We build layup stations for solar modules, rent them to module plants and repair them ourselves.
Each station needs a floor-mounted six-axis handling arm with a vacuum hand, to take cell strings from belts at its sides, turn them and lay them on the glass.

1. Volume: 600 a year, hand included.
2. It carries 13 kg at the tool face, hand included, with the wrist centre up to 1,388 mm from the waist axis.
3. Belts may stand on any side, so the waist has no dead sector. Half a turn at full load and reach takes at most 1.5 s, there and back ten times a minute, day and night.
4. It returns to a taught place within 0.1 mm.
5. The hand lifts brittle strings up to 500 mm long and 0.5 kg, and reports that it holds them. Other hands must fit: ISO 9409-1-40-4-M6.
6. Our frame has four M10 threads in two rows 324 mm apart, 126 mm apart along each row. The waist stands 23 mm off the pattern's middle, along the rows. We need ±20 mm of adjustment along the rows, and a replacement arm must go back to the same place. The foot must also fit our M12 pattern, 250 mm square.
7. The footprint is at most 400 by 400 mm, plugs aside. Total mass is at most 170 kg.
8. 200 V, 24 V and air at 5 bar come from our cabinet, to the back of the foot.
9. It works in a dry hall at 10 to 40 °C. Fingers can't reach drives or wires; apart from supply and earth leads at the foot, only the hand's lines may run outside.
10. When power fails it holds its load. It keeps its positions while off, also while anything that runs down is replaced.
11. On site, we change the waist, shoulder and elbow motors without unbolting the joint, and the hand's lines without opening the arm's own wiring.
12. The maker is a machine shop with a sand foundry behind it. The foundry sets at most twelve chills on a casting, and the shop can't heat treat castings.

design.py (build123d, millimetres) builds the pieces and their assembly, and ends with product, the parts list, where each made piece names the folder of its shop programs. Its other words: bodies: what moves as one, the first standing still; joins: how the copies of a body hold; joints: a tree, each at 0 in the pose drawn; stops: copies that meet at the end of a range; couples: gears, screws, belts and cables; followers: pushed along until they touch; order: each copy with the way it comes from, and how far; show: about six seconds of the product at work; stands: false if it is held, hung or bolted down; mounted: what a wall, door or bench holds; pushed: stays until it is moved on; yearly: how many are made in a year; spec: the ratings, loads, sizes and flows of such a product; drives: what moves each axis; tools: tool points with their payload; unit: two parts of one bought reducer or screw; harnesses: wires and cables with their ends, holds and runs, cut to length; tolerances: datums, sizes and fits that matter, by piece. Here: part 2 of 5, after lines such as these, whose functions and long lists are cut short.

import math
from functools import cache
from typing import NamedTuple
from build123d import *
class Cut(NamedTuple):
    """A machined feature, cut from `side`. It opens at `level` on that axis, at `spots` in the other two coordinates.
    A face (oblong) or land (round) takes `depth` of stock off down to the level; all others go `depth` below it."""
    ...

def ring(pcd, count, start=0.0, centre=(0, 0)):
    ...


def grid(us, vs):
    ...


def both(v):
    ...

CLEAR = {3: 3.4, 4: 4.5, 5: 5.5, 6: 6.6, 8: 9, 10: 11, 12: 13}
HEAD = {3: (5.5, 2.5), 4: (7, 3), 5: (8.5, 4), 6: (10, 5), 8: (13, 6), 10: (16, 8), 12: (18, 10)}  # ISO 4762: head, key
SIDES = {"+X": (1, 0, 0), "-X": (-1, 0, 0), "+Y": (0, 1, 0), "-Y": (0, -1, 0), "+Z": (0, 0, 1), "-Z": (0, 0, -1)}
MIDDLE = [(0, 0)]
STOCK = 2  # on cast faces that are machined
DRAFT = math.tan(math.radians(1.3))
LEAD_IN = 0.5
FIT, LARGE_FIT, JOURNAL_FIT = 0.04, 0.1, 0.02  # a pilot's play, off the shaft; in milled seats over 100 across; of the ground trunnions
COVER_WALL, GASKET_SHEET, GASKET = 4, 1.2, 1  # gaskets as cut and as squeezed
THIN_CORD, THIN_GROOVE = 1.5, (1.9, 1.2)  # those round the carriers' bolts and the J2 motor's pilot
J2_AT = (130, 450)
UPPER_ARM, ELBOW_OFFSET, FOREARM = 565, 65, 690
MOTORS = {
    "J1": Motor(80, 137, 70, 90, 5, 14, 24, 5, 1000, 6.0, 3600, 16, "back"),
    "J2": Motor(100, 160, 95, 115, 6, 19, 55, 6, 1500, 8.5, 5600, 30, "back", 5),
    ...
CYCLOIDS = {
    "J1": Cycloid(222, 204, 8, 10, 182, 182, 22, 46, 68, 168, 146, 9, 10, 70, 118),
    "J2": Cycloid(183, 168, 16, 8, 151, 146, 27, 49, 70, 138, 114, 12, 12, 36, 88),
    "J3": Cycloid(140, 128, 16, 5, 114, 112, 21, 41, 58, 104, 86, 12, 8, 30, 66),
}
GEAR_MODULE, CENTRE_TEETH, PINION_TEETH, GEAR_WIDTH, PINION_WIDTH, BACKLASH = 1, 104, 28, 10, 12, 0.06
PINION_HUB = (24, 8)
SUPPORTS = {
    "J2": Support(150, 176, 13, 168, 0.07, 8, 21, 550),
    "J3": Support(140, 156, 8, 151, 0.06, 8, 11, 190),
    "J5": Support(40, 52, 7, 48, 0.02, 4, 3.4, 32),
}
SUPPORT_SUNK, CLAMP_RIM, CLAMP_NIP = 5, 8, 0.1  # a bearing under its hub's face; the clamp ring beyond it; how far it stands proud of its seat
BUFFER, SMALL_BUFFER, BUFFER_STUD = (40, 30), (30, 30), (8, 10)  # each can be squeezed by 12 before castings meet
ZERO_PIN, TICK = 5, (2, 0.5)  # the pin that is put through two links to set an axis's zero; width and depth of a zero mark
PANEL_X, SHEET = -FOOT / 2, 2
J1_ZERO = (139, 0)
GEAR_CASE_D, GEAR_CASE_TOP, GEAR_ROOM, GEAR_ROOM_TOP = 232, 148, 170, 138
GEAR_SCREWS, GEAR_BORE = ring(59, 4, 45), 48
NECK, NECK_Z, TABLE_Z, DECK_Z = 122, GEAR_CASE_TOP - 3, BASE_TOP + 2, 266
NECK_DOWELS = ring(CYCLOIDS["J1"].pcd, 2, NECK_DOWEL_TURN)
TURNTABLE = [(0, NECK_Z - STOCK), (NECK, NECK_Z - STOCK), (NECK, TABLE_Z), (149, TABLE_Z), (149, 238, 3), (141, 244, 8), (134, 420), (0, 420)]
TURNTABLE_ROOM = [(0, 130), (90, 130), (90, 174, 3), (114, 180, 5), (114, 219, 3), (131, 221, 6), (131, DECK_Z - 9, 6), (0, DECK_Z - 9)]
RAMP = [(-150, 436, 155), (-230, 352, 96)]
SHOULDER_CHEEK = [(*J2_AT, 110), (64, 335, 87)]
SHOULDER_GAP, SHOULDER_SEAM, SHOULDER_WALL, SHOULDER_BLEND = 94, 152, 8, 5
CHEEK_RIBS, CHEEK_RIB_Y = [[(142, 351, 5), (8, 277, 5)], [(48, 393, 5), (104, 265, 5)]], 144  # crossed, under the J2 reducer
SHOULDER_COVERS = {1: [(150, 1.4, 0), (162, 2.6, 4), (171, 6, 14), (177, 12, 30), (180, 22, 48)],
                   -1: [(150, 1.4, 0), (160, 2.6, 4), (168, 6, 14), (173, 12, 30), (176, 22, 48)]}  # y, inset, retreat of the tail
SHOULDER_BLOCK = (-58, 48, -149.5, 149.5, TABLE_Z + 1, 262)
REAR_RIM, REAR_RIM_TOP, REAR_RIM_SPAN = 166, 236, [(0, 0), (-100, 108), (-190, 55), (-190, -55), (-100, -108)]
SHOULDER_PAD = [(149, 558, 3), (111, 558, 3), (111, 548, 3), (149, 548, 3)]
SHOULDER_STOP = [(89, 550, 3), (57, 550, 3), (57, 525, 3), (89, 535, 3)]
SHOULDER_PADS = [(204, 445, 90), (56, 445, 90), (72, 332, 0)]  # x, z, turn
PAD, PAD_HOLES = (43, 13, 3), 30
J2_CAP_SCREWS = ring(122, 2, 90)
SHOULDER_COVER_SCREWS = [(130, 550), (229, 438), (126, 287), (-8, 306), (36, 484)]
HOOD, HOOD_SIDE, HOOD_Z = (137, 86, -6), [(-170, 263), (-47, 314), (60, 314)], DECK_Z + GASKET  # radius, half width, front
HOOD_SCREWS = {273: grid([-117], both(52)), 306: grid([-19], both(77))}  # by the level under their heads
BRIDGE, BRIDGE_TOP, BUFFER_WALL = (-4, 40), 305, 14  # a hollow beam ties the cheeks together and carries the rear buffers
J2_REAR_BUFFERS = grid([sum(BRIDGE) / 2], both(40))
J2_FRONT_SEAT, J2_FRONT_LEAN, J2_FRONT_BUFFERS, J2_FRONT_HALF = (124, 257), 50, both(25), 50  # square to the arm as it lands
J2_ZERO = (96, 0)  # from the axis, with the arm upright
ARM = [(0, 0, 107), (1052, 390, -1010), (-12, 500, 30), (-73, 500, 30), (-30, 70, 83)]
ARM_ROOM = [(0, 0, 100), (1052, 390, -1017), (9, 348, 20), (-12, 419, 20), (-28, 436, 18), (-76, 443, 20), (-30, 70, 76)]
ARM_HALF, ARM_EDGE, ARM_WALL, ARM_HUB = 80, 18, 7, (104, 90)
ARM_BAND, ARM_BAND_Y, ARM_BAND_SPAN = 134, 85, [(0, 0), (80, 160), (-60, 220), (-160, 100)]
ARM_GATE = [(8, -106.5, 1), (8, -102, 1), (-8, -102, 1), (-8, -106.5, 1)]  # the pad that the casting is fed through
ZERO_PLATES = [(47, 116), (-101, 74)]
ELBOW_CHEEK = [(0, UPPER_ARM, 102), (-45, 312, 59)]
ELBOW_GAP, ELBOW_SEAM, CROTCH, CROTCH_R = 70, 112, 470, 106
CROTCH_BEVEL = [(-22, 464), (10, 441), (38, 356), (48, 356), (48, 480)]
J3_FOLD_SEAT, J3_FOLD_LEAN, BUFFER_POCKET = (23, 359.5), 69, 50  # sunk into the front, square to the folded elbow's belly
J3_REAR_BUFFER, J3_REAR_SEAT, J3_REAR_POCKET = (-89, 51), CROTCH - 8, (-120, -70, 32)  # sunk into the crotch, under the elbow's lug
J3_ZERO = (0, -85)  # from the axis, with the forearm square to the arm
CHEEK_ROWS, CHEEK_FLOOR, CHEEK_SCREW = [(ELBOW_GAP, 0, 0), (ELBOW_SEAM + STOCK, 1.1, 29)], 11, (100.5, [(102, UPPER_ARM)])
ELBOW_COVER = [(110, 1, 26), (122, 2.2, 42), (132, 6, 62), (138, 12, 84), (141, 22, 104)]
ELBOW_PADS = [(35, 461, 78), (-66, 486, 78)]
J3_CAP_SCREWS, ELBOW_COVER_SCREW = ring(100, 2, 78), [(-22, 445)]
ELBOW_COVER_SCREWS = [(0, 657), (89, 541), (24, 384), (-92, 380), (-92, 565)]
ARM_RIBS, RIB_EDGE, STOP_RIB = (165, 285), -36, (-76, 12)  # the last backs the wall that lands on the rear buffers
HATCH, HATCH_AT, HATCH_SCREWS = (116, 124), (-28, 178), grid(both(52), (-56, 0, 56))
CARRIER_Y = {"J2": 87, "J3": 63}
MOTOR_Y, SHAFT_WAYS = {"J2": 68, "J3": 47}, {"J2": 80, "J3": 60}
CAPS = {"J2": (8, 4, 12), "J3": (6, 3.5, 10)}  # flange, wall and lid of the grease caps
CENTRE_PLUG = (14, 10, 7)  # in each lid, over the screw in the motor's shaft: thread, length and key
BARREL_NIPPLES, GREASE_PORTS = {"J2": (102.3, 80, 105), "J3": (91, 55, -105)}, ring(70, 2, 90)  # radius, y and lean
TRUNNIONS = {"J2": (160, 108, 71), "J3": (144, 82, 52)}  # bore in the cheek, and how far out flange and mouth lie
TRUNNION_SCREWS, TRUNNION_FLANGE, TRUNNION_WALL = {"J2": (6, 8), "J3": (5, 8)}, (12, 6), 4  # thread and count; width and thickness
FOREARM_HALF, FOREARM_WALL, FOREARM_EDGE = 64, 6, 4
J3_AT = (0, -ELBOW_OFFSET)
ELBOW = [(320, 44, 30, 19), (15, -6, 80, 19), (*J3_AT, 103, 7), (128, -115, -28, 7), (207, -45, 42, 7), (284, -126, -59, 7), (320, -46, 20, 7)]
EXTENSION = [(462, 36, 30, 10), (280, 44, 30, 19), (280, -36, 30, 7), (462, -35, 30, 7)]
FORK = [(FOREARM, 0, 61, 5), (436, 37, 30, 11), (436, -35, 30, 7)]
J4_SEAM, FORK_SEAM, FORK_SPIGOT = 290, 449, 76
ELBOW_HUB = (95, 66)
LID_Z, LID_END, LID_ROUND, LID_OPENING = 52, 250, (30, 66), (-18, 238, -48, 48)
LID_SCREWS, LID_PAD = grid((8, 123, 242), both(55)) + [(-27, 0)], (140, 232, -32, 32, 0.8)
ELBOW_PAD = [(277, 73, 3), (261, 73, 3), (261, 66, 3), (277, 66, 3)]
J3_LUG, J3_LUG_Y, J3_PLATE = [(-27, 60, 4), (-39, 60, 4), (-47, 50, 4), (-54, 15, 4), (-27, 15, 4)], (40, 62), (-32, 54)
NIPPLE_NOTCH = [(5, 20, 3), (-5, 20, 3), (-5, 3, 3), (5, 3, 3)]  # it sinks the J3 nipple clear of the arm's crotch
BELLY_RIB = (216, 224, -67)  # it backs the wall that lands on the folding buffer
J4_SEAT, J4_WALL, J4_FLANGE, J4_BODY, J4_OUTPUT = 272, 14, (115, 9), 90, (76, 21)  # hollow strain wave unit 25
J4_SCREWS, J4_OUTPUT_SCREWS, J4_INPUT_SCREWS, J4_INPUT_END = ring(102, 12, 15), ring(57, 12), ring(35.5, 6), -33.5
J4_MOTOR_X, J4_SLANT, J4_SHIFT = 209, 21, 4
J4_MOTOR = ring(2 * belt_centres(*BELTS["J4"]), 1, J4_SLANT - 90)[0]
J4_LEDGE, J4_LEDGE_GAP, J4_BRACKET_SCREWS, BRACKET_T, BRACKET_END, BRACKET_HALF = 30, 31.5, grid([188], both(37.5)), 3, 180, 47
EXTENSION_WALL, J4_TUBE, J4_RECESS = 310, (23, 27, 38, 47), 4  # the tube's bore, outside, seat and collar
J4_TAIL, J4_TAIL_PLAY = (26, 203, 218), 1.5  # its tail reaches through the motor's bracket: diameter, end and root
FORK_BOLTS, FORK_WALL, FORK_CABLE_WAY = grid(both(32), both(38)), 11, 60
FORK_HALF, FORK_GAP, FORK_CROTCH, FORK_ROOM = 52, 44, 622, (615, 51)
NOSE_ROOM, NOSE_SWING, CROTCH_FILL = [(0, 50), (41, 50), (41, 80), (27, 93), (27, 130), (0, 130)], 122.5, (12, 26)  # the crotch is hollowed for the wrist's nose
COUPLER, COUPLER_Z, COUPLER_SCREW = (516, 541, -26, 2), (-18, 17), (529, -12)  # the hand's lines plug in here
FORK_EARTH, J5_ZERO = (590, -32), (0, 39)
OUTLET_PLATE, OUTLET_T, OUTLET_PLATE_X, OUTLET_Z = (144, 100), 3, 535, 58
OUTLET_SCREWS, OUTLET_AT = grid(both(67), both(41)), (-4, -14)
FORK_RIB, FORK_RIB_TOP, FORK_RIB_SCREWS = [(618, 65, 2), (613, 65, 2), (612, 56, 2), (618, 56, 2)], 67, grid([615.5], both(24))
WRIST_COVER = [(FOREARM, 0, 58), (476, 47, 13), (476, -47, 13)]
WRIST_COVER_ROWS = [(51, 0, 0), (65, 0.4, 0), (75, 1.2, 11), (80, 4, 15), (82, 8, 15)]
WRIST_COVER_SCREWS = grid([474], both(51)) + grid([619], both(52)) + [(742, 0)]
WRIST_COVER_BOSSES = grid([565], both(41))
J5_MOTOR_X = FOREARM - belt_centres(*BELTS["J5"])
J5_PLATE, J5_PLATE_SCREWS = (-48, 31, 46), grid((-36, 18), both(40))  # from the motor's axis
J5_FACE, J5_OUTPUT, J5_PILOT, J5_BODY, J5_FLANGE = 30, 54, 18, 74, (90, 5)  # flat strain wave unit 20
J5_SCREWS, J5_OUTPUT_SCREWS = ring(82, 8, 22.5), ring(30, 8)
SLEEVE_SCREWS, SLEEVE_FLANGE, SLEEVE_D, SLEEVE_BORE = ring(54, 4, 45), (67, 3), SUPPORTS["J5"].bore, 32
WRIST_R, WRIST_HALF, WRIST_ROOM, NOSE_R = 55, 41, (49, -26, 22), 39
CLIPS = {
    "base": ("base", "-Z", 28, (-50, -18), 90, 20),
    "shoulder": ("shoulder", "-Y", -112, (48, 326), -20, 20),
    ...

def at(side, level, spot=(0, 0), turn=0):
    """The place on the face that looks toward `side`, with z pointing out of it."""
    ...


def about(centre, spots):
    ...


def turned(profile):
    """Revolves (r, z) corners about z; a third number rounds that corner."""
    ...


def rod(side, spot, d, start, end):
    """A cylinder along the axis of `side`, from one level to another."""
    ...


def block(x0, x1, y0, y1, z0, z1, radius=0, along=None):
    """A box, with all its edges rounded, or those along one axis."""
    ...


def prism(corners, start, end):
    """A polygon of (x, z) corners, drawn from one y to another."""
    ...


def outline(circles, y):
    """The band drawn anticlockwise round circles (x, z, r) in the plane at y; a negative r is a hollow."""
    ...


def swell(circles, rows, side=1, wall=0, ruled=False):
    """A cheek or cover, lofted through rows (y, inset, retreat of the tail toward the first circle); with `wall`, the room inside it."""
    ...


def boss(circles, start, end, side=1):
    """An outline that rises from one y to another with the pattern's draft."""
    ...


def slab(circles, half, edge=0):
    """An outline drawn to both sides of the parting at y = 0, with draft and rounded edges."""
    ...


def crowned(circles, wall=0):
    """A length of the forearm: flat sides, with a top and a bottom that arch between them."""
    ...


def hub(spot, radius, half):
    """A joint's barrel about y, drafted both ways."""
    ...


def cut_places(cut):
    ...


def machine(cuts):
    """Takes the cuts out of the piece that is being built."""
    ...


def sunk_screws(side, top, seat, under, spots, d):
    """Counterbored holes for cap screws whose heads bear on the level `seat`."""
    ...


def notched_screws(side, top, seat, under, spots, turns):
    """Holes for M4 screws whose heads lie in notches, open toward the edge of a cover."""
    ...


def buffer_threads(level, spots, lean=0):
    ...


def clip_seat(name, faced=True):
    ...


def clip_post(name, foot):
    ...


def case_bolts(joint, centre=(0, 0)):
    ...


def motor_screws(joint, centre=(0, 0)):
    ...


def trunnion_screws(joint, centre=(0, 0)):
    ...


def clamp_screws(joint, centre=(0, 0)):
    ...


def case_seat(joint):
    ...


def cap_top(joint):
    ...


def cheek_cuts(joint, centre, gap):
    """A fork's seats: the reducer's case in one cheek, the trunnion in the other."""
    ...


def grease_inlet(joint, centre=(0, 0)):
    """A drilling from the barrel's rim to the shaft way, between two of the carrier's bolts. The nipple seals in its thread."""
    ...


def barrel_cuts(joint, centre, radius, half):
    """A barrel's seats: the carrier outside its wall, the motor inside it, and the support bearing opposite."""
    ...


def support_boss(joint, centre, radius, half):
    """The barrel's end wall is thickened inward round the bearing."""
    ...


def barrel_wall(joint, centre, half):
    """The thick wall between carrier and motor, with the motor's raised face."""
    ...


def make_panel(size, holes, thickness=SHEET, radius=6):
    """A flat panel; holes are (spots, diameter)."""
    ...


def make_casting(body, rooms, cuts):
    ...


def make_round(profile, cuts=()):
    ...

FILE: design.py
def gear_outline(teeth):
    """Involute teeth of 20 degrees, the first one on +x."""
    pitch, pressure = GEAR_MODULE * teeth / 2, math.radians(20)
    base, root, tip = pitch * math.cos(pressure), pitch - 1.25 * GEAR_MODULE, pitch + GEAR_MODULE

    def flank(k, hand, r):
        roll = math.acos(min(base / r, 1))
        turn = k * math.tau / teeth + hand * ((math.pi * GEAR_MODULE / 2 - BACKLASH) / (2 * pitch) + math.tan(pressure) - pressure - math.tan(roll) + roll)
        return Vector(r * math.cos(turn), r * math.sin(turn))

    edges = []
    for k in range(teeth):
        edges += [Edge.make_three_point_arc(*(flank(k, -1, r) for r in (root, pitch, tip))), Edge.make_line(flank(k, -1, tip), flank(k, 1, tip)),
                  Edge.make_three_point_arc(*(flank(k, 1, r) for r in (tip, pitch, root))), Edge.make_line(flank(k, 1, root), flank(k + 1, -1, root))]
    return Face(Wire(edges))


def keyed_bore(motor, length):
    """The bore for a motor's shaft, with its DIN 6885 keyway on +x."""
    with BuildPart() as room:
        add(Solid.make_cylinder(motor.shaft / 2, length))
        add(block(0, keyway_top(motor), -motor.key / 2, motor.key / 2, 0, length))
    return room.part


def keyway_top(motor):
    return motor.shaft / 2 + 0.4 * motor.key + 0.3


CENTRE_GEAR_CUTS = sunk_screws("+Z", GEAR_WIDTH, GEAR_WIDTH - 4, 0, GEAR_SCREWS, 4)


def make_j1_centre_gear():
    with BuildPart() as gear:
        extrude(gear_outline(CENTRE_TEETH), amount=GEAR_WIDTH, dir=(0, 0, 1))
        Hole(GEAR_BORE / 2)
        machine(CENTRE_GEAR_CUTS)
    return gear.part


PINION_CUTS = [Cut("set screw thread", "tap through", "+Y", PINION_HUB[0] / 2, [(0, -PINION_HUB[1] / 2)], 4, 5.5)]


def make_j1_pinion():
    with BuildPart() as pinion:
        extrude(gear_outline(PINION_TEETH), amount=PINION_WIDTH, dir=(0, 0, 1))
        add(rod("-Z", (0, 0), PINION_HUB[0], 0, -PINION_HUB[1]))
        add(Pos(0, 0, -PINION_HUB[1]) * keyed_bore(MOTORS["J1"], PINION_HUB[1] + PINION_WIDTH), mode=Mode.SUBTRACT)
        machine(PINION_CUTS)
    return pinion.part


J2_BUFFER_THREADS = [buffer_threads(BRIDGE_TOP, J2_REAR_BUFFERS), buffer_threads(J2_FRONT_SEAT[1], grid(J2_FRONT_SEAT[:1], J2_FRONT_BUFFERS), J2_FRONT_LEAN)]
J2_FRONT = Pos(J2_FRONT_SEAT[0], 0, J2_FRONT_SEAT[1]) * Rot(0, J2_FRONT_LEAN, 0)
SHOULDER_CUTS = [
    Cut("neck face", "land", "-Z", NECK_Z, MIDDLE, 2 * NECK + 4, STOCK, 180),
    Cut("gear case recess", "bore", "-Z", NECK_Z, MIDDLE, GEAR_CASE_D + 2, GEAR_CASE_TOP - NECK_Z, 180),
    Cut("reducer threads", "tap", "-Z", GEAR_CASE_TOP, case_bolts("J1")[1:], 10, 21),
    Cut("dowel holes", "ream", "-Z", GEAR_CASE_TOP, NECK_DOWELS, 6, 9),
    Cut("cover face", "face", "+Y", SHOULDER_SEAM, [(108, 404)], (280, 330), STOCK),
    Cut("cover face", "face", "-Y", -SHOULDER_SEAM, [(108, 404)], (280, 330), STOCK),
    *cheek_cuts("J2", J2_AT, SHOULDER_GAP),
    Cut("J1 zero pin hole", "ream", "-Z", TABLE_Z, [J1_ZERO], ZERO_PIN, 36),
    Cut("J2 zero pin hole", "ream", "+Y", case_seat("J2") + STOCK, about(J2_AT, [J2_ZERO]), ZERO_PIN, case_seat("J2") + STOCK - SHOULDER_GAP),
    Cut("cover threads", "tap", "-Y", -SHOULDER_SEAM, SHOULDER_COVER_SCREWS, 4, 10),
    *clip_seat("shoulder"),
    Cut("hood threads", "tap", "+Z", DECK_Z, sum(HOOD_SCREWS.values(), []), 4, 12),
    *J2_BUFFER_THREADS,
    Cut("transport threads", "tap through", "+Z", SHOULDER_BLOCK[5], grid([-42], both(141)), 8, SHOULDER_BLOCK[5] - TABLE_Z),
    Cut("rim threads", "tap through", "+Z", REAR_RIM_TOP, grid([-156], both(11)) + grid([-146], both(56)), 8, REAR_RIM_TOP - TABLE_Z),
    Cut("pad threads", "tap through", "+Z", 561, grid((115, 145), [140]), 5, 11),
    Cut("stop thread", "tap", "+Z", 553, [(62, 116)], 6, 12),
]


@cache
def shoulder_body():
    with BuildPart() as body:
        add(turned(TURNTABLE))
        add(swell(RAMP, [(y, -abs(y) * DRAFT, 0) for y in (-160, 0, 160)], ruled=True), mode=Mode.SUBTRACT)
        for side in both(1):
            add(boss(SHOULDER_CHEEK, SHOULDER_GAP - 20, SHOULDER_SEAM + STOCK, side))
            fillet([edge for edge in body.edges(Select.NEW) if max(side * corner.Y for corner in edge.vertices()) > SHOULDER_GAP], SHOULDER_BLEND)
        add(block(*SHOULDER_BLOCK, 3))
        with BuildSketch(Plane.XY.offset(TABLE_Z)):
            Circle(REAR_RIM)
            Polygon(*REAR_RIM_SPAN, align=None, mode=Mode.INTERSECT)
        extrude(amount=REAR_RIM_TOP - TABLE_Z)
        add(boss(SHOULDER_PAD, SHOULDER_GAP - 2, SHOULDER_SEAM - 2))
        add(boss(SHOULDER_STOP, SHOULDER_GAP - 2, 124))
        add(block(-300, 300, -SHOULDER_GAP, SHOULDER_GAP, DECK_Z, 700, 3, Axis.X), mode=Mode.SUBTRACT)
        add(block(*BRIDGE, *both(SHOULDER_GAP + 1), DECK_Z - 5, BRIDGE_TOP, 2, Axis.Y))
        add(J2_FRONT * block(-23, 23, *both(J2_FRONT_HALF), -BUFFER_WALL, 0, 2, Axis.Y))
        add(J2_FRONT * block(-40, 60, *both(J2_FRONT_HALF), 0, 40), mode=Mode.SUBTRACT)
    return body.part


@cache
def shoulder_rooms():
    floor, bore, flange = SHOULDER_GAP + SHOULDER_WALL + 1, *TRUNNIONS["J2"][:2]
    hollow = [(x, z, r - SHOULDER_WALL) for x, z, r in SHOULDER_CHEEK]
    with BuildPart() as reducer_room:
        add(boss(hollow, floor, SHOULDER_SEAM + 30))
        fillet(reducer_room.edges().group_by(Axis.Y)[0], 4)
        add(rod("+Y", J2_AT, 2 * hollow[0][2] + 4, floor - 1, case_seat("J2") + STOCK), mode=Mode.SUBTRACT)
        add([boss(rib, floor - 1, CHEEK_RIB_Y) for rib in CHEEK_RIBS], mode=Mode.SUBTRACT)
        add(rod("+Y", J2_AT, CYCLOIDS["J2"].pilot - 2 * STOCK, SHOULDER_GAP - 5, SHOULDER_SEAM))
    with BuildPart() as turntable_room:
        add(turned(TURNTABLE_ROOM))
        add(block(BRIDGE[0] + 9, BRIDGE[1] - 9, *both(SHOULDER_GAP - 1), DECK_Z - 20, BRIDGE_TOP - BUFFER_WALL, 5))
        add([boss(SHOULDER_CHEEK, SHOULDER_GAP, SHOULDER_SEAM, side) for side in both(1)], mode=Mode.SUBTRACT)
        add(J2_FRONT * block(-40, 60, *both(J2_FRONT_HALF + 8), -BUFFER_WALL, 40), mode=Mode.SUBTRACT)
    with BuildPart() as cable_room:
        add(boss(hollow, floor, SHOULDER_SEAM + 30, -1))
        fillet(cable_room.edges().group_by(Axis.Y)[-1], 4)
        add([rod("-Y", spot, 13, 1 - floor, -SHOULDER_SEAM - STOCK) for spot in SHOULDER_COVER_SCREWS], mode=Mode.SUBTRACT)
        add([rod("-Y", J2_AT, bore + 2 * TRUNNION_FLANGE[0], 1 - floor, -flange - STOCK), clip_post("shoulder", 1 - floor)], mode=Mode.SUBTRACT)
        add(rod("-Y", J2_AT, bore - 2 * STOCK, 5 - SHOULDER_GAP, -SHOULDER_SEAM))
        add(block(-6, 46, -130, -floor - 0.5, 232, 312, 8))  # cable way up into the cheek
        add(turntable_room.part)
        add(block(-110, -30, -44, 44, 131, DECK_Z + 9, 12, Axis.Z))  # J1 motor
        add(block(-87, -22, -58, 58, 132, DECK_Z - 12, 6, Axis.Z))
        add(block(-92, -21, -69, 69, DECK_Z - 15, DECK_Z + 10, 8, Axis.Z))
    return [reducer_room.part, cable_room.part]


def make_shoulder():
    return make_casting(shoulder_body(), shoulder_rooms(), SHOULDER_CUTS)


def hood_plan(inset):
    radius, half, front = (size - inset for size in HOOD)
    with BuildSketch() as plan:
        Circle(radius)
        with Locations((front, 0)):
            Rectangle(2 * radius, 2 * half, align=(Align.MAX, Align.CENTER), mode=Mode.INTERSECT)
        fillet(plan.vertices(), max(12 - inset, 3))
    return plan.sketch


@cache
def hood_body(wall=0):
    low, high = HOOD_Z - STOCK - wall, 340
    with BuildPart() as body:
        loft([Pos(0, 0, z) * hood_plan(wall + (z - HOOD_Z) * DRAFT) for z in (low, high)], ruled=True)
        with BuildSketch(Plane.XZ) as side:
            Polygon(*[(x, z - 1.15 * wall) for x, z in HOOD_SIDE[::-1]], (HOOD_SIDE[0][0], 240), (HOOD_SIDE[-1][0], 240), align=None)
            fillet(side.vertices().sort_by_distance((*HOOD_SIDE[1], 0))[0], 40 - wall)
        extrude(amount=100, both=True, mode=Mode.INTERSECT)
        roof = [face for face in body.faces() if face.normal_at().Z > 0.5]
        walls = [face for face in body.faces() if abs(face.normal_at().Z) < 0.5]
        fillet([edge for face in roof for edge in face.edges() if any(edge in other.edges() for other in walls)], 7 - wall)
    return body.part


@cache
def hood_rooms():
    with BuildPart() as room:
        add(hood_body(COVER_WALL))
        add([rod("+Z", spot, 15, HOOD_Z - STOCK, 340) for spots in HOOD_SCREWS.values() for spot in spots], mode=Mode.SUBTRACT)
    return [room.part]


HOOD_CUTS = [Cut("rim", "face", "-Z", HOOD_Z, [(-72, 0)], (150, 190), STOCK),
             *(cut for seat, spots in HOOD_SCREWS.items() for cut in sunk_screws("+Z", seat + 20, seat, HOOD_Z, spots, 4))]


def make_j1_motor_hood():
    return make_casting(hood_body(), hood_rooms(), HOOD_CUTS)


def make_hood_gasket():
    with BuildPart() as gasket:
        with BuildSketch():
            add(hood_plan(0))
            add(hood_plan(15), mode=Mode.SUBTRACT)
            with Locations(*sum(HOOD_SCREWS.values(), [])):
                Circle(CLEAR[4] / 2, mode=Mode.SUBTRACT)
        extrude(amount=GASKET_SHEET)
    return gasket.part


# ================================================================ Side covers of shoulder and elbow


def pad_holes(pads):
    return [spot for x, z, turn in pads for spot in ring(PAD_HOLES, 2, turn, (x, z))]


def padded(skin, face, pads):
    """A cover with the oblong seats for a user's cable clamps."""
    with BuildPart() as body:
        add(skin)
        with BuildSketch(*[Plane(at("+Y", face - 3, (x, z), -turn)) for x, z, turn in pads]):
            SlotOverall(*PAD[:2])
        extrude(amount=3 + PAD[2])
        fillet(body.edges().group_by(Axis.Y)[-1], 2)
    return body.part


def with_bosses(hollow, side, posts):
    """A cover's room less its screw bosses (spot, diameter, level of the foot)."""
    with BuildPart() as room:
        add(hollow)
        add([rod(side, spot, d, foot, foot + 50) for spot, d, foot in posts], mode=Mode.SUBTRACT)
        roots = room.faces().sort_by(Axis((0, 0, 0), SIDES[side]))[-1].inner_wires()
        if roots:
            fillet([edge for root in roots for edge in root.edges()], 2)
    return [room.part]


def cable_cover_cuts(seam, top, spots, face):
    return [Cut("rim", "face", "+Y", -seam, *face, STOCK), *sunk_screws("-Y", -top, -seam - 8, -seam, spots, 4)]


SHOULDER_RIM, ELBOW_RIM = ([(108, 404)], (280, 330)), ([(0, 472)], (224, 406))
SHOULDER_FACE, ELBOW_FACE = SHOULDER_COVERS[1][-1][0], ELBOW_COVER[-1][0]
SHOULDER_COVER_CUTS = [
    Cut("rim", "face", "-Y", SHOULDER_SEAM, *SHOULDER_RIM, STOCK),
    Cut("boss faces", "land", "-Y", cap_top("J2"), about(J2_AT, J2_CAP_SCREWS), 20, STOCK),
    *sunk_screws("+Y", SHOULDER_FACE, cap_top("J2") + 4, cap_top("J2"), about(J2_AT, J2_CAP_SCREWS), 5),
    Cut("pad threads", "tap through", "+Y", SHOULDER_FACE + PAD[2], pad_holes(SHOULDER_PADS), 4, 9),
]
SHOULDER_CABLE_COVER_CUTS = cable_cover_cuts(SHOULDER_SEAM, SHOULDER_COVERS[-1][-1][0], SHOULDER_COVER_SCREWS, SHOULDER_RIM)
ELBOW_COVER_CUTS = [
    Cut("rim", "face", "-Y", ELBOW_SEAM, *ELBOW_RIM, STOCK),
    Cut("boss faces", "land", "-Y", cap_top("J3"), about((0, UPPER_ARM), J3_CAP_SCREWS), 20, STOCK),
    *sunk_screws("+Y", ELBOW_FACE + PAD[2], cap_top("J3") + 3.5, cap_top("J3"), about((0, UPPER_ARM), J3_CAP_SCREWS), 4),
    *sunk_screws("+Y", ELBOW_FACE, ELBOW_SEAM + 10, ELBOW_SEAM, ELBOW_COVER_SCREW, 5),
    Cut("pad threads", "tap through", "+Y", ELBOW_FACE + PAD[2], pad_holes(ELBOW_PADS), 4, 9),
]
ELBOW_CABLE_COVER_CUTS = cable_cover_cuts(ELBOW_SEAM, ELBOW_FACE, ELBOW_COVER_SCREWS, ELBOW_RIM)


@cache
def shoulder_cover_body(side):
    skin = swell(SHOULDER_CHEEK, SHOULDER_COVERS[side], side)
    return padded(skin, SHOULDER_FACE, SHOULDER_PADS) if side > 0 else skin


@cache
def shoulder_cover_rooms(side):
    hollow = swell(SHOULDER_CHEEK, SHOULDER_COVERS[side], side, COVER_WALL)
    if side > 0:
        return with_bosses(hollow, "+Y", [(spot, 18, cap_top("J2") - STOCK) for spot in about(J2_AT, J2_CAP_SCREWS)])
    return with_bosses(hollow, "-Y", [(spot, 15, STOCK - SHOULDER_SEAM) for spot in SHOULDER_COVER_SCREWS])


def make_shoulder_cover():
    return make_casting(shoulder_cover_body(1), shoulder_cover_rooms(1), SHOULDER_COVER_CUTS)


def make_shoulder_cable_cover():
    return make_casting(shoulder_cover_body(-1), shoulder_cover_rooms(-1), SHOULDER_CABLE_COVER_CUTS)


@cache
def elbow_cover_body(side):
    skin = swell(ELBOW_CHEEK, ELBOW_COVER, side)
    if side < 0:
        return skin
    with BuildPart() as body:
        add(padded(skin, ELBOW_FACE, ELBOW_PADS))
        add(at("+Y", ELBOW_FACE, about((0, UPPER_ARM), J3_CAP_SCREWS)[0]) * turned([(0, -1), (10, -1), (7.5, PAD[2]), (0, PAD[2])]))
    return body.part


@cache
def elbow_cover_rooms(side):
    hollow = swell(ELBOW_CHEEK, ELBOW_COVER, side, COVER_WALL)
    if side > 0:
        return with_bosses(hollow, "+Y", [(spot, 18, cap_top("J3") - STOCK)
                                          for spot in about((0, UPPER_ARM), J3_CAP_SCREWS)] + [(ELBOW_COVER_SCREW[0], 16, ELBOW_SEAM - STOCK)])
    return with_bosses(hollow, "-Y", [(spot, 15, STOCK - ELBOW_SEAM) for spot in ELBOW_COVER_SCREWS])


def make_elbow_cover():
    return make_casting(elbow_cover_body(1), elbow_cover_rooms(1), ELBOW_COVER_CUTS)


def make_elbow_cable_cover():
    return make_casting(elbow_cover_body(-1), elbow_cover_rooms(-1), ELBOW_CABLE_COVER_CUTS)


def grease_cap_profile(joint):
    gear, (flange, wall, lid) = CYCLOIDS[joint], CAPS[joint]
    r, top = gear.back / 2, cap_top(joint) - CARRIER_Y[joint] - gear.flange_to
    return [(r + LEAD_IN, 0), (gear.flange / 2, 0), (gear.flange / 2, flange), (r + wall, flange), (r + wall, top - 1), (r + wall - 1, top), (0, top),
            (0, top - lid), (r, top - lid), (r, LEAD_IN)]


def grease_cap_cuts(joint):
    gear, (flange, _, lid) = CYCLOIDS[joint], CAPS[joint]
    spots, screw = {"J2": (J2_CAP_SCREWS, 5), "J3": (J3_CAP_SCREWS, 4)}[joint]
    top = cap_top(joint) - CARRIER_Y[joint] - gear.flange_to
    return [
        Cut("bolt holes", "drill", "+Z", flange, case_bolts(joint), CLEAR[gear.bolt], flange),
        Cut("blind cover threads", "tap", "+Z", top, [(x, -z) for x, z in spots], screw, 1.5 * screw),
        Cut("vent and drain", "tap through", "+Z", top, GREASE_PORTS, 6, lid),
        Cut("centre plug thread", "tap through", "+Z", top, MIDDLE, CENTRE_PLUG[0], lid),
    ]


def make_grease_cap(joint):
    return make_round(grease_cap_profile(joint), grease_cap_cuts(joint))


def trunnion_journal(joint):
    """Its diameter, and where it starts and ends."""
    _, flange, mouth = TRUNNIONS[joint]
    return SUPPORTS[joint].bore - JOURNAL_FIT, mouth - flange, -14

def trunnion_profile(joint):
    """It has play in the cheek, so that the barrel's bearing centres it before its screws are tightened. The cables pass through it."""
    (journal, start, end), (wide, thick) = trunnion_journal(joint), TRUNNION_FLANGE
    r, inside = TRUNNIONS[joint][0] / 2, SUPPORTS[joint].bore / 2 - TRUNNION_WALL
    return [(inside + 2, start), (journal / 2 - LEAD_IN, start), (journal / 2, start + 1), (journal / 2, end), (r - 1, end), (r - 0.3, end + 1), (r - 0.3, 0),
            (r + wide, 0), (r + wide, thick), (inside + 5, thick), (inside + 1.5, thick - 2), (inside, 0), (inside, start + 4)]


def trunnion_cuts(joint):
    return [Cut("screw holes", "drill", "+Z", TRUNNION_FLANGE[1], trunnion_screws(joint), CLEAR[TRUNNION_SCREWS[joint][0]], TRUNNION_FLANGE[1])]


def make_trunnion(joint):
    return make_round(trunnion_profile(joint), trunnion_cuts(joint))


def make_clamp_ring(joint):
    with BuildPart() as clamp:
        with BuildSketch():
            Circle(SUPPORTS[joint].outside / 2 + CLAMP_RIM)
            Circle(SUPPORTS[joint].shoulder / 2, mode=Mode.SUBTRACT)
            with Locations(*clamp_screws(joint)):
                Circle(CLEAR[3] / 2, mode=Mode.SUBTRACT)
        extrude(amount=SHEET)
    return clamp.part


# ================================================================ Upper arm

J3_BUFFER_THREADS = [buffer_threads(J3_FOLD_SEAT[1], [(J3_FOLD_SEAT[0], 0)], J3_FOLD_LEAN),
                     Cut("buffer thread", "tap", "+Z", J3_REAR_SEAT, [J3_REAR_BUFFER], BUFFER_STUD[0], 12)]
J3_FOLD, J3_REAR = (cut_places(cut)[0] for cut in J3_BUFFER_THREADS)
UPPER_ARM_CUTS = [
    Cut("cover face", "face", "+Y", ELBOW_SEAM, *ELBOW_RIM, STOCK),
    Cut("cover face", "face", "-Y", -ELBOW_SEAM, *ELBOW_RIM, STOCK),
    *barrel_cuts("J2", (0, 0), *ARM_HUB),
    *cheek_cuts("J3", (0, UPPER_ARM), ELBOW_GAP),
    Cut("gate pad", "face", "+Y", -19, [(0, -ARM[0][2] - 12)], (60, 24), 38),
    Cut("cover thread", "tap", "+Y", ELBOW_SEAM, ELBOW_COVER_SCREW, 5, 12),
    Cut("recess for the motor's O-ring", "bore", "-Y", MOTOR_Y["J2"], MIDDLE, MOTORS["J2"].pilot + 2 * THIN_GROOVE[0], THIN_GROOVE[1], SHAFT_WAYS["J2"]),
    *J3_BUFFER_THREADS,
    Cut("J2 zero pin hole", "pin", "+Y", ARM_HUB[1], [J2_ZERO], ZERO_PIN, 7),
    Cut("J3 zero pin hole", "ream", "+Y", ELBOW_GAP + CHEEK_FLOOR, about((0, UPPER_ARM), [J3_ZERO]), ZERO_PIN, CHEEK_FLOOR),
    Cut("spot face in the cheek's front", "land", "+X", *CHEEK_SCREW, HEAD[4][0] + 1, STOCK),
    Cut("thread in the cheek's front", "tap through", "+X", *CHEEK_SCREW, 4, 9),
    Cut("zero plate threads", "tap", "+Y", ARM_BAND_Y, ZERO_PLATES, 4, 9),
    Cut("cover threads", "tap", "-Y", -ELBOW_SEAM, ELBOW_COVER_SCREWS, 4, 10),
    Cut("hatch threads", "tap", "-Y", -ARM_HALF, about(HATCH_AT, HATCH_SCREWS), 4, 10),
    *clip_seat("arm"),
    *clip_seat("cheek"),
]


@cache
def upper_arm_body():
    with BuildPart() as body:
        add(slab(ARM, ARM_HALF, ARM_EDGE))
        add(hub((0, 0), ARM_HUB[0], ARM_HUB[1] + STOCK))
        with BuildPart(mode=Mode.PRIVATE) as band:
            with BuildSketch(Plane.XZ.offset(-ARM_BAND_Y)):
                Circle(ARM_BAND)
                Polygon(*ARM_BAND_SPAN, align=None, mode=Mode.INTERSECT)
            extrude(amount=ARM_EDGE + 8)
            add(slab([(x, z, r - 0.5) for x, z, r in ARM], ARM_BAND_Y + 1), mode=Mode.INTERSECT)
        add([band.part, slab(ARM_GATE, 18)])
        for side in both(1):
            add(swell(ELBOW_CHEEK, CHEEK_ROWS, side))
        with BuildSketch(Plane.XZ):  # the elbow swings here
            with Locations((0, UPPER_ARM)):
                Circle(CROTCH_R)
                Rectangle(400, 2 * (UPPER_ARM - CROTCH))
            Polygon(*CROTCH_BEVEL, align=None)
        extrude(amount=ELBOW_GAP, both=True, mode=Mode.SUBTRACT)
        add([J3_FOLD * Solid.make_cylinder(BUFFER_POCKET / 2, BUFFER[1]), block(*J3_REAR_POCKET, ELBOW_GAP, J3_REAR_SEAT, UPPER_ARM, 3, Axis.Y)], mode=Mode.SUBTRACT)
    return body.part


@cache
def upper_arm_rooms():
    j3, inside, floor, (bore, flange, _) = (0, UPPER_ARM), ARM_HALF - ARM_WALL, ELBOW_GAP + CHEEK_FLOOR, TRUNNIONS["J3"]
    rows = [(floor, ARM_WALL, 10), (ELBOW_SEAM + 30, ARM_WALL + 1.5, 50)]
    with BuildPart() as reducer_room:
        add(swell(ELBOW_CHEEK, rows))
        add([rod("+Y", j3, CYCLOIDS["J3"].flange + 2, floor - 1, case_seat("J3") + STOCK), rod("+Y", ELBOW_COVER_SCREW[0], 14, floor - 1, ELBOW_SEAM + STOCK)],
            mode=Mode.SUBTRACT)
        add(rod("+Y", j3, CYCLOIDS["J3"].pilot - 2 * STOCK, ELBOW_GAP - 5, ELBOW_SEAM))
    with BuildPart() as cable_room:
        add(swell(ELBOW_CHEEK, rows, -1))
        add([rod("-Y", spot, 13, 1 - floor, -ELBOW_SEAM - STOCK) for spot in ELBOW_COVER_SCREWS], mode=Mode.SUBTRACT)
        add([rod("-Y", j3, bore + 2 * TRUNNION_FLANGE[0], 1 - floor, -flange - STOCK), clip_post("cheek", 1 - floor)], mode=Mode.SUBTRACT)
        add(rod("-Y", j3, bore - 2 * STOCK, 5 - ELBOW_GAP, -ELBOW_SEAM))
    with BuildPart() as trunk:
        add(slab(ARM_ROOM, inside, ARM_EDGE - ARM_WALL))
        add([block(-120, 120, RIB_EDGE, ARM_HALF, z - 3, z + 3, 2) for z in ARM_RIBS], mode=Mode.SUBTRACT)
        add([barrel_wall("J2", (0, 0), ARM_HALF), support_boss("J2", (0, 0), *ARM_HUB), clip_post("arm", RIB_EDGE + 16)], mode=Mode.SUBTRACT)
        add(Pos(0, 0, J2_AT[0] - J2_REAR_BUFFERS[0][0]) * block(-120, STOP_RIB[0], *both(ARM_HALF), *both(STOP_RIB[1] / 2), 3, Axis.Y), mode=Mode.SUBTRACT)
        add(J3_FOLD * turned([(0, -BUFFER_WALL), (BUFFER_POCKET / 2 + ARM_WALL, -BUFFER_WALL, 8), (BUFFER_POCKET / 2 + ARM_WALL, 20), (0, 20)]),
            mode=Mode.SUBTRACT)
        back, front, side = J3_REAR_POCKET
        add(block(back, front + ARM_WALL, side - ARM_WALL, ARM_HALF, J3_REAR_SEAT - 19, CROTCH, 5), mode=Mode.SUBTRACT)
        add(at("+Y", 0) * turned([(0, 50), (SHAFT_WAYS["J2"] / 2 - STOCK, 50), (SHAFT_WAYS["J2"] / 2 - STOCK, ARM_HUB[1] + STOCK), (34, 120), (0, 120)]))
        add(at("-Y", 0) * turned([(0, 50), (SUPPORTS["J2"].shoulder / 2 - STOCK, 50), (SUPPORTS["J2"].shoulder / 2 - STOCK, ARM_HUB[1] + STOCK), (78, 120), (0, 120)]))
        add(boss([(*corner, 10) for corner in about(HATCH_AT, [(36, 40), (-36, 40), (-36, -40), (36, -40)])], 60, 105, -1))
        add(block(-78, -6, -90, -60, 322, 404, 16, Axis.Y))  # cable way into the cheek
        add(cable_room.part)
    return [reducer_room.part, trunk.part]


def make_upper_arm():
    return make_casting(upper_arm_body(), upper_arm_rooms(), UPPER_ARM_CUTS)


def make_arm_hatch():
    return make_panel(HATCH, [(HATCH_SCREWS, CLEAR[4])])


def make_zero_plate():
    return make_panel((16, 12), [(MIDDLE, CLEAR[4])], radius=2)


# ================================================================ Elbow

J2_NIPPLE, J3_NIPPLE = (cut_places(cuts[0])[0] for cuts in (grease_inlet("J2"), grease_inlet("J3", J3_AT)))
ELBOW_CUTS = [
    Cut("J4 zero mark", "groove", "+Y", FOREARM_HALF, [(J4_SEAM - 7, 0)], (TICK[0], 10, 0), TICK[1]),
    *barrel_cuts("J3", J3_AT, *ELBOW_HUB),
    Cut("zero plate thread", "tap", "+Y", J3_LUG_Y[1], [J3_PLATE], 4, 9),
    Cut("zero pin hole", "ream", "+Y", ELBOW_HUB[1], about(J3_AT, [J3_ZERO]), ZERO_PIN, 9),
    Cut("front face", "face", "+X", J4_SEAM, [(0, 4)], (146, 160), STOCK),
    Cut("reducer recess", "bore", "+X", J4_SEAM, MIDDLE, J4_FLANGE[0] + 2, J4_SEAM - J4_SEAT, J4_BODY - 2 * STOCK),
    Cut("reducer seat", "seat", "+X", J4_SEAT, MIDDLE, J4_BODY, J4_WALL + 1, J4_BODY - 2 * STOCK),
    Cut("reducer threads", "tap", "+X", J4_SEAT, J4_SCREWS, 4, 9),
    Cut("lid face", "face", "+Z", LID_Z, [((LID_END + LID_ROUND[0]) / 2, 0)], (LID_END - LID_ROUND[0], 150), STOCK),
    Cut("lid face, round end", "land", "+Z", LID_Z, [(LID_ROUND[0], 0)], 2 * LID_ROUND[1], STOCK, 90),
    Cut("lid threads", "tap", "+Z", LID_Z, LID_SCREWS, 4, 10),
    Cut("ledges", "face", "+Z", J4_LEDGE, [(193, 0)], (52, 2 * BRACKET_HALF + 2), STOCK),
    Cut("bracket threads", "tap through", "+Z", J4_LEDGE, J4_BRACKET_SCREWS, 5, 10),
    Cut("pad threads", "tap", "+Z", 76, grid([266], both(16)), 4, 8),
    *clip_seat("elbow", faced=False),
]


@cache
def elbow_body():
    with BuildPart() as body:
        add(crowned(ELBOW))
        split(bisect_by=Plane.YZ.offset(J4_SEAM + STOCK), keep=Keep.BOTTOM)
        add([block(LID_ROUND[0], LID_END, -100, 100, LID_Z + STOCK, 100), rod("+Z", (LID_ROUND[0], 0), 2 * LID_ROUND[1], LID_Z + STOCK, 100)], mode=Mode.SUBTRACT)
        add(hub(J3_AT, ELBOW_HUB[0], ELBOW_HUB[1] + STOCK))
        add(slab(ELBOW_PAD, 32, 1.5))
        add(boss(J3_LUG, *J3_LUG_Y))
        add(J3_NIPPLE * swell(NIPPLE_NOTCH, [(y - 8, -y * DRAFT, 0) for y in (0, 25)]), mode=Mode.SUBTRACT)
    return body.part


@cache
def elbow_rooms():
    wall_x, half = J4_SEAT - J4_WALL, ELBOW_HUB[1]
    x, y = CLIPS["elbow"][3]
    with BuildPart() as room:
        add(crowned(ELBOW, FOREARM_WALL))
        add(block(-120, wall_x, -70, 70, -180, LID_Z - 8), mode=Mode.INTERSECT)
        add([barrel_wall("J3", J3_AT, FOREARM_HALF), support_boss("J3", J3_AT, *ELBOW_HUB)], mode=Mode.SUBTRACT)
        add(J3_NIPPLE * turned([(0, -38), (7, -38), (7, -12), (15, -5), (15, 9), (0, 9)]), mode=Mode.SUBTRACT)  # the rib that the grease inlet is drilled in
        add([block(178, 199, *sorted((side * J4_LEDGE_GAP, side * out)), J4_LEDGE - 10, top, 3, Axis.Z)
             for side in both(1) for out, top in ((63, J4_LEDGE - STOCK), (BRACKET_HALF - 1, J4_LEDGE + STOCK))], mode=Mode.SUBTRACT)
        add(block(*BELLY_RIB[:2], -63, 63, -100, BELLY_RIB[2], 3, Axis.Y), mode=Mode.SUBTRACT)
        add(block(x - 8, x + 8, -63, y + 7, CLIPS["elbow"][2] - 15, CLIPS["elbow"][2], 3, Axis.Z), mode=Mode.SUBTRACT)
        add(block(*LID_OPENING, LID_Z - 14, LID_Z + 20, 24, Axis.Z))
        add(at("+Y", 0, J3_AT) * turned([(0, 30), (SHAFT_WAYS["J3"] / 2 - STOCK, 30), (SHAFT_WAYS["J3"] / 2 - STOCK, half + STOCK), (25, 95), (0, 95)]))
        add(at("-Y", 0, J3_AT) * turned([(0, 30), (SUPPORTS["J3"].shoulder / 2 - STOCK, 30), (SUPPORTS["J3"].shoulder / 2 - STOCK, half + STOCK), (69, 95), (0, 95)]))
        add([rod("+X", (0, 0), J4_BODY + 3, wall_x - 30, wall_x), rod("+X", (0, 0), J4_BODY - 2 * STOCK, wall_x - 5, J4_SEAM)])
        add(rod("+X", (0, 0), J4_FLANGE[0] - STOCK, J4_SEAT + STOCK, J4_SEAM + 10))
    return [room.part]


def make_elbow_housing():
    return make_casting(elbow_body(), elbow_rooms(), ELBOW_CUTS)


LID_CUTS = [Cut("rim", "face", "-Z", LID_Z, [(103, 0)], (310, 146), STOCK), *notched_screws("+Z", 68, LID_Z + 4, LID_Z, LID_SCREWS, 3 * both(90) + (180,))]


@cache
def lid_body():
    with BuildPart() as body:
        add(crowned(ELBOW))
        add(crowned(ELBOW, -LID_PAD[4]) & block(*LID_PAD[:4], LID_Z, 90, 3, Axis.Z))  # for the warning label
        with BuildSketch(Plane.XY.offset(LID_Z - STOCK)):
            with Locations((LID_ROUND[0], 0)):
                Circle(LID_ROUND[1] - 0.5)
                Rectangle(LID_END - 0.5 - LID_ROUND[0], 2 * LID_ROUND[1] - 1, align=(Align.MIN, Align.CENTER))
        extrude(amount=40, taper=1.5, mode=Mode.INTERSECT)
    return body.part


@cache
def lid_rooms():
    with BuildPart() as room:
        add(crowned(ELBOW, COVER_WALL))
        add(block(LID_OPENING[0] + 2, LID_END - 6, -46, 46, LID_Z - 10, 90, 32, Axis.Z), mode=Mode.INTERSECT)
    return [room.part]


def make_elbow_lid():
    return make_casting(lid_body(), lid_rooms(), LID_CUTS)


BRACKET_BOTTOM, BRACKET_CORNER, BRACKET_WAIST = J4_MOTOR[1] - 30.5, 5, (-26, 26)


def bracket_holes():
    """What is cut out of the J4 bracket's web, about the J4 axis: the motor's holes, the cable tube's slot, and one side, so that it passes the lid's opening."""
    with BuildSketch() as holes:
        with Locations(J4_MOTOR):
            Circle(MOTORS["J4"].pilot / 2 + 0.2)
            with Locations(*motor_screws("J4")):
                Circle(CLEAR[4] / 2)
        SlotCenterToCenter(2 * J4_SHIFT, J4_TAIL[0] + 2 * J4_TAIL_PLAY)
        with Locations(BRACKET_WAIST):
            RectangleRounded(40, 120, BRACKET_CORNER, align=(Align.MAX, Align.MAX))
    return holes.sketch


def make_j4_motor_bracket():
    x, t = J4_MOTOR_X, BRACKET_T
    with BuildPart() as bracket:
        with BuildSketch(Plane.XZ) as side:
            Polygon((x, BRACKET_BOTTOM), (x + t, BRACKET_BOTTOM), (x + t, J4_LEDGE + t), (BRACKET_END, J4_LEDGE + t), (BRACKET_END, J4_LEDGE), (x, J4_LEDGE),
                    align=None)
            fillet(side.vertices().sort_by_distance((x, J4_LEDGE, 0))[0], t)
            fillet(side.vertices().sort_by_distance((x + t, J4_LEDGE + t, 0))[0], 2 * t)
        extrude(amount=BRACKET_HALF, both=True)
        fillet(bracket.edges().filter_by(Axis.X).group_by(Axis.Z)[0], BRACKET_CORNER)
        extrude(Plane.YZ.offset(x) * bracket_holes(), amount=t, mode=Mode.SUBTRACT)
        machine([Cut("tensioning slots", "slot", "+Z", J4_LEDGE + t, J4_BRACKET_SCREWS, (CLEAR[5], CLEAR[5] + 2 * J4_SHIFT), t)])
    return bracket.part


# ================================================================ Forearm

J4_FACE = J4_SEAT + J4_OUTPUT[1]
EXTENSION_CUTS = [
    Cut("rear face", "face", "-X", J4_SEAM + 1, [(0, 4)], (146, 160), STOCK),
    Cut("output seat", "seat", "-X", J4_SEAM + 1, MIDDLE, J4_OUTPUT[0], J4_FACE - J4_SEAM - 1, J4_TUBE[2] - 2 * STOCK),
    Cut("collar recess", "bore", "-X", J4_FACE, MIDDLE, J4_TUBE[3] + 1, J4_RECESS, J4_TUBE[2] - 2 * STOCK),
    Cut("tube seat", "seat", "-X", J4_FACE + J4_RECESS, MIDDLE, J4_TUBE[2], EXTENSION_WALL - J4_FACE - 1, J4_TUBE[2] - 2 * STOCK),
    Cut("screw holes", "drill", "-X", J4_FACE, J4_OUTPUT_SCREWS, CLEAR[4], EXTENSION_WALL - J4_FACE + STOCK),
    Cut("front face", "face", "+X", FORK_SEAM, MIDDLE, (146, 152), STOCK),
    Cut("spigot seat", "seat", "+X", FORK_SEAM, MIDDLE, FORK_SPIGOT, 15, FORK_SPIGOT - 2 * STOCK),
    Cut("face under the screw heads", "land", "+X", EXTENSION_WALL, MIDDLE, 70, STOCK, J4_TUBE[2]),
    Cut("fork threads", "tap through", "+X", FORK_SEAM, FORK_BOLTS, 6, 13),
    Cut("J4 zero mark", "groove", "+Y", FOREARM_HALF, [(J4_SEAM + 8, 0)], (TICK[0], 10, 180), TICK[1]),
]


@cache
def extension_body():
    with BuildPart() as body:
        add(crowned(EXTENSION))
        add(block(J4_SEAM + 1 - STOCK, FORK_SEAM + STOCK, -70, 70, -90, 90), mode=Mode.INTERSECT)
    return body.part


@cache
def extension_rooms():
    with BuildPart() as room:
        add(crowned(EXTENSION, FOREARM_WALL - 1))
        add(block(J4_FACE + 7, FORK_SEAM - 13, -70, 70, -90, 90), mode=Mode.INTERSECT)
        add(at("+X", 0) * turned([(0, J4_FACE), (46, J4_FACE), (34, EXTENSION_WALL - 1), (34, EXTENSION_WALL + STOCK), (0, EXTENSION_WALL + STOCK)]),
            mode=Mode.SUBTRACT)
        add(rod("+X", (0, 0), J4_TUBE[2] - 2 * STOCK, J4_SEAM - 10, EXTENSION_WALL + 10))
        add(rod("+X", (0, 0), FORK_SPIGOT - 2 * STOCK, FORK_SEAM - 20, FORK_SEAM + 10))
    return [room.part]


def make_forearm_extension():
    return make_casting(extension_body(), extension_rooms(), EXTENSION_CUTS)


# The tube is pressed into the extension from behind, and its collar is captive between that and the reducer. It guards the harness from reducer, pulley and bracket.
J4_COLLAR, J4_TUBE_TAIL, J4_TUBE_STEP = (x - EXTENSION_WALL for x in (J4_FACE + J4_RECESS, *J4_TAIL[1:]))
J4_TUBE_PROFILE = [(J4_TUBE[0] / 2 + 0.7, J4_TUBE_TAIL), (J4_TAIL[0] / 2, J4_TUBE_TAIL), (J4_TAIL[0] / 2, J4_TUBE_STEP - 1), (J4_TUBE[1] / 2, J4_TUBE_STEP),
                   (J4_TUBE[1] / 2, J4_COLLAR - 3), (J4_TUBE[3] / 2, J4_COLLAR - 3),
                   (J4_TUBE[3] / 2, J4_COLLAR), (J4_TUBE[2] / 2 + FIT, J4_COLLAR), (J4_TUBE[2] / 2 + FIT, 0),
                   (J4_TUBE[2] / 2 - LEAD_IN, 4), (J4_TUBE[0] / 2 + 3, 4), (J4_TUBE[0] / 2, 0), (J4_TUBE[0] / 2, J4_TUBE_TAIL + 2)]


def make_j4_cable_tube():
    return make_round(J4_TUBE_PROFILE)


SPIGOT_RING = [(FORK_SPIGOT / 2 - 3, -7), (FORK_SPIGOT / 2 - LEAD_IN, -7), (FORK_SPIGOT / 2 - FIT / 2, -6), (FORK_SPIGOT / 2 - FIT / 2, 0),
               (FORK_SPIGOT / 2 + 2 - FIT / 2, 0),
               (FORK_SPIGOT / 2 + 2 - FIT / 2, 3.4), (FORK_SPIGOT / 2 + 2 - LEAD_IN, 3.9), (FORK_SPIGOT / 2 - 2, 3.9), (FORK_SPIGOT / 2 - 3, 2.9)]


def make_spigot_ring():
    return make_round(SPIGOT_RING)


J5_AT = (FOREARM, 0)
FORK_CUTS = [
    *(Cut("cover face", "face", side, level, [(618, 0)], (310, 160), STOCK) for side, level in (("+Y", FORK_HALF), ("-Y", -FORK_HALF))),
    Cut("reducer seat", "seat", "+Y", FORK_HALF, [J5_AT], J5_BODY, FORK_HALF - FORK_GAP + 1, J5_BODY - 2 * STOCK),
    Cut("reducer threads", "tap through", "+Y", FORK_HALF, about(J5_AT, J5_SCREWS), 3, FORK_HALF - FORK_GAP),
    *(Cut("cover threads", "tap", side, level, WRIST_COVER_SCREWS[:-1], 4, 9.5) for side, level in (("+Y", FORK_HALF), ("-Y", -FORK_HALF))),
    Cut("cover and motor plate threads", "tap through", "+Y", FORK_HALF, WRIST_COVER_SCREWS[-1:] + about((J5_MOTOR_X, 0), J5_PLATE_SCREWS), 4,
        FORK_HALF - FORK_GAP),
    Cut("sleeve seat, in line with the reducer's", "seat", "+Y", -FORK_GAP, [J5_AT], SLEEVE_D, FORK_HALF - FORK_GAP + 0.5, SLEEVE_D - 2 * STOCK),
    Cut("zero pin hole", "ream", "-Y", -FORK_HALF, about(J5_AT, [J5_ZERO]), ZERO_PIN, FORK_HALF - FORK_GAP),
    Cut("cover, earth and sleeve threads", "tap through", "-Y", -FORK_HALF, [WRIST_COVER_SCREWS[-1], FORK_EARTH, *about(J5_AT, SLEEVE_SCREWS)], 4,
        FORK_HALF - FORK_GAP),
    *(Cut("clip thread", "tap through", "-Y", -FORK_HALF, [CLIPS[name][3]], 5, FORK_HALF - FORK_GAP) for name in ("fork", "leads")),
    Cut("rear face", "face", "-X", FORK_SEAM, MIDDLE, (146, 152), STOCK),
    Cut("spigot seat", "seat", "-X", FORK_SEAM, MIDDLE, FORK_SPIGOT + 4, 4, FORK_CABLE_WAY),
    Cut("bolt holes", "drill", "-X", FORK_SEAM, FORK_BOLTS, CLEAR[6], FORK_WALL),
    Cut("driver holes, plugged", "tap through", "+X", FORK_CROTCH, FORK_BOLTS, 8, FORK_CROTCH - FORK_ROOM[0] + 8),
    Cut("outlet face", "face", "+Z", OUTLET_Z, [(OUTLET_PLATE_X, 0)], (OUTLET_PLATE[0] + 1, 150), 8),
    Cut("outlet threads", "tap through", "+Z", OUTLET_Z, about((OUTLET_PLATE_X, 0), OUTLET_SCREWS), 4, 16),
    Cut("threads in the rib", "tap", "+Z", FORK_RIB_TOP, FORK_RIB_SCREWS, 3, 7.5),
    *clip_seat("forearm"),
    Cut("coupler thread", "tap", "+Z", COUPLER_Z[0], [COUPLER_SCREW], 4, 12),
]


@cache
def fork_body():
    step = FORK_CUTS[0].spots[0][0] - FORK_CUTS[0].size[0] / 2
    with BuildPart() as body:
        add(crowned(FORK))
        split(bisect_by=Plane.YZ.offset(FORK_SEAM - STOCK))
        add([block(step, 800, y, y + 30, -90, 90) for y in (FORK_HALF + STOCK, -FORK_HALF - STOCK - 30)], mode=Mode.SUBTRACT)
        add(slab(FORK_RIB, 49))
        add(block(FORK_CROTCH, 800, -FORK_GAP, FORK_GAP, -90, 90, 4, Axis.Z), mode=Mode.SUBTRACT)
        add([Pos(FOREARM, 0, 0) * Rot(0, 90 + swing, 0) * turned(NOSE_ROOM) for swing in both(NOSE_SWING)], mode=Mode.SUBTRACT)
    return body.part


@cache
def fork_rooms():
    (end, high), out = FORK_ROOM, FORK_HALF + STOCK
    with BuildPart() as room:
        add(block(FORK_SEAM + FORK_WALL, end, -FORK_GAP, FORK_GAP, -high - 4, high, 5))
        add([clip_post("forearm", -60), *(rod("+Y", spot, 12, y, y + 14) for spot in WRIST_COVER_SCREWS[:2] for y in (-50, 36))], mode=Mode.SUBTRACT)
        add(rod("+Z", COUPLER_SCREW, 16, -60, COUPLER_Z[0]), mode=Mode.SUBTRACT)
        add([prism([(end, side * CROTCH_FILL[1]), (end - CROTCH_FILL[0], side * 46), (end - CROTCH_FILL[0], side * 60), (end, side * 60)], *both(FORK_GAP))
             for side in both(1)], mode=Mode.SUBTRACT)
        add([block(470, 596, -34, 34, 40, 80, 8, Axis.Z), rod("+X", (0, 0), FORK_CABLE_WAY, FORK_SEAM - 10, FORK_SEAM + 20)])
        add(boss([(603, 28, 5), (535, 28, 5), (535, -28, 5), (603, -28, 5)], 30, 80))  # the J5 motor goes in here
        add(boss([(528, 20, 12), (500, 20, 12), (500, -20, 12), (528, -20, 12)], 30, 80, -1))  # the J6 wires come out here
    with BuildPart() as bores:
        near, far = J5_BODY / 2 - STOCK, SLEEVE_D / 2 - STOCK
        add(at("+Y", 0, J5_AT) * turned([(0, -80), (far - 2, -80), (far, -out), (far, 0), (near, 0), (near, out), (near - 2, 80), (0, 80)]))
    return [room.part, bores.part]


def make_forearm_fork():
    return make_casting(fork_body(), fork_rooms(), FORK_CUTS)


WRIST_SEAM, WRIST_FACE = FORK_HALF + GASKET, WRIST_COVER_ROWS[-1][0]
WRIST_NOTCH = WRIST_FACE - 12
WRIST_COVER_CUTS = [
    Cut("rim", "face", "-Y", WRIST_SEAM, [(606, 0)], (304, 138), STOCK),
    *sunk_screws("+Y", WRIST_FACE, WRIST_SEAM + 8, WRIST_SEAM, WRIST_COVER_SCREWS[:2], 4),
    *notched_screws("+Y", WRIST_FACE, WRIST_NOTCH, WRIST_SEAM, WRIST_COVER_SCREWS[2:], (90, -90, 0)),
    Cut("boss threads", "tap through", "+Y", WRIST_FACE + 2, WRIST_COVER_BOSSES, 4, COVER_WALL + 2),
]


@cache
def wrist_cover_body():
    with BuildPart() as body:
        add(swell(WRIST_COVER, WRIST_COVER_ROWS, ruled=True))
        add([at("+Y", WRIST_FACE, spot) * turned([(0, -1), (7, -1), (5, 2), (0, 2)]) for spot in WRIST_COVER_BOSSES])
    return body.part


@cache
def wrist_cover_rooms():
    return with_bosses(swell(WRIST_COVER, WRIST_COVER_ROWS, 1, COVER_WALL, ruled=True), "+Y",
                       [(spot, 18 if spot[0] < 500 else 12.5, WRIST_SEAM - STOCK) for spot in WRIST_COVER_SCREWS])


def make_wrist_cover():
    return make_casting(wrist_cover_body(), wrist_cover_rooms(), WRIST_COVER_CUTS)


def make_wrist_gasket():
    with BuildPart() as gasket:
        with BuildSketch():
            add(Rot(-90, 0, 0) * Face(outline(WRIST_COVER, 0)))
            add(Rot(-90, 0, 0) * Face(outline([(FOREARM, 0, 46.5), (486, 40, 7), (486, -40, 7)], 0)), mode=Mode.SUBTRACT)
            with Locations(*WRIST_COVER_SCREWS):
                Circle(CLEAR[4] / 2, mode=Mode.SUBTRACT)
        extrude(amount=GASKET_SHEET)
    return gasket.part


OUTLET_GLAND, OUTLET_GLAND_SCREWS = (12, 20, 10), grid(both(16), [0])
OUTLET_PLATE_CUTS = [Cut("gland threads", "tap through", "+Z", OUTLET_T, about(OUTLET_AT, OUTLET_GLAND_SCREWS), 3, OUTLET_T)]


def outlet_blank():
    return make_panel(OUTLET_PLATE, [(OUTLET_SCREWS, CLEAR[4]), ([OUTLET_AT], 18)], OUTLET_T, 3)


def make_outlet_plate():
    with BuildPart() as plate:
        add(outlet_blank())
        machine(OUTLET_PLATE_CUTS)
    return plate.part


def make_j5_motor_plate():
    rear, front, half = J5_PLATE
    with BuildPart() as plate:
        with BuildSketch():
            with Locations(((rear + front) / 2, 0)):
                RectangleRounded(front - rear, 2 * half, 8)
            Circle(MOTORS["J5"].pilot / 2 + 0.2, mode=Mode.SUBTRACT)
            with Locations(*motor_screws("J5")):
                Circle(CLEAR[4] / 2, mode=Mode.SUBTRACT)
            with Locations(*J5_PLATE_SCREWS):  # slots for tensioning the belt
                SlotCenterToCenter(4, CLEAR[4], mode=Mode.SUBTRACT)
        extrude(amount=BRACKET_T)
    return plate.part


# The sleeve stands on the fork's cable side and slides into the support bearing; the reducer's own bearing holds the wrist endwise.
SLEEVE_END, SLEEVE_R = WRIST_HALF - FORK_HALF - SUPPORT_SUNK - SUPPORTS["J5"].width - LEAD_IN, (SLEEVE_D - FIT) / 2
SLEEVE = [(SLEEVE_BORE / 2 + 2, SLEEVE_END), (SLEEVE_R - LEAD_IN, SLEEVE_END), (SLEEVE_R, SLEEVE_END + 1), (SLEEVE_R, 0),
          (SLEEVE_FLANGE[0] / 2, 0), (SLEEVE_FLANGE[0] / 2, SLEEVE_FLANGE[1] - 1), (SLEEVE_FLANGE[0] / 2 - 1, SLEEVE_FLANGE[1]),
          (SLEEVE_BORE / 2 + 2.5, SLEEVE_FLANGE[1]), (SLEEVE_BORE / 2, 0), (SLEEVE_BORE / 2, SLEEVE_END + 2)]
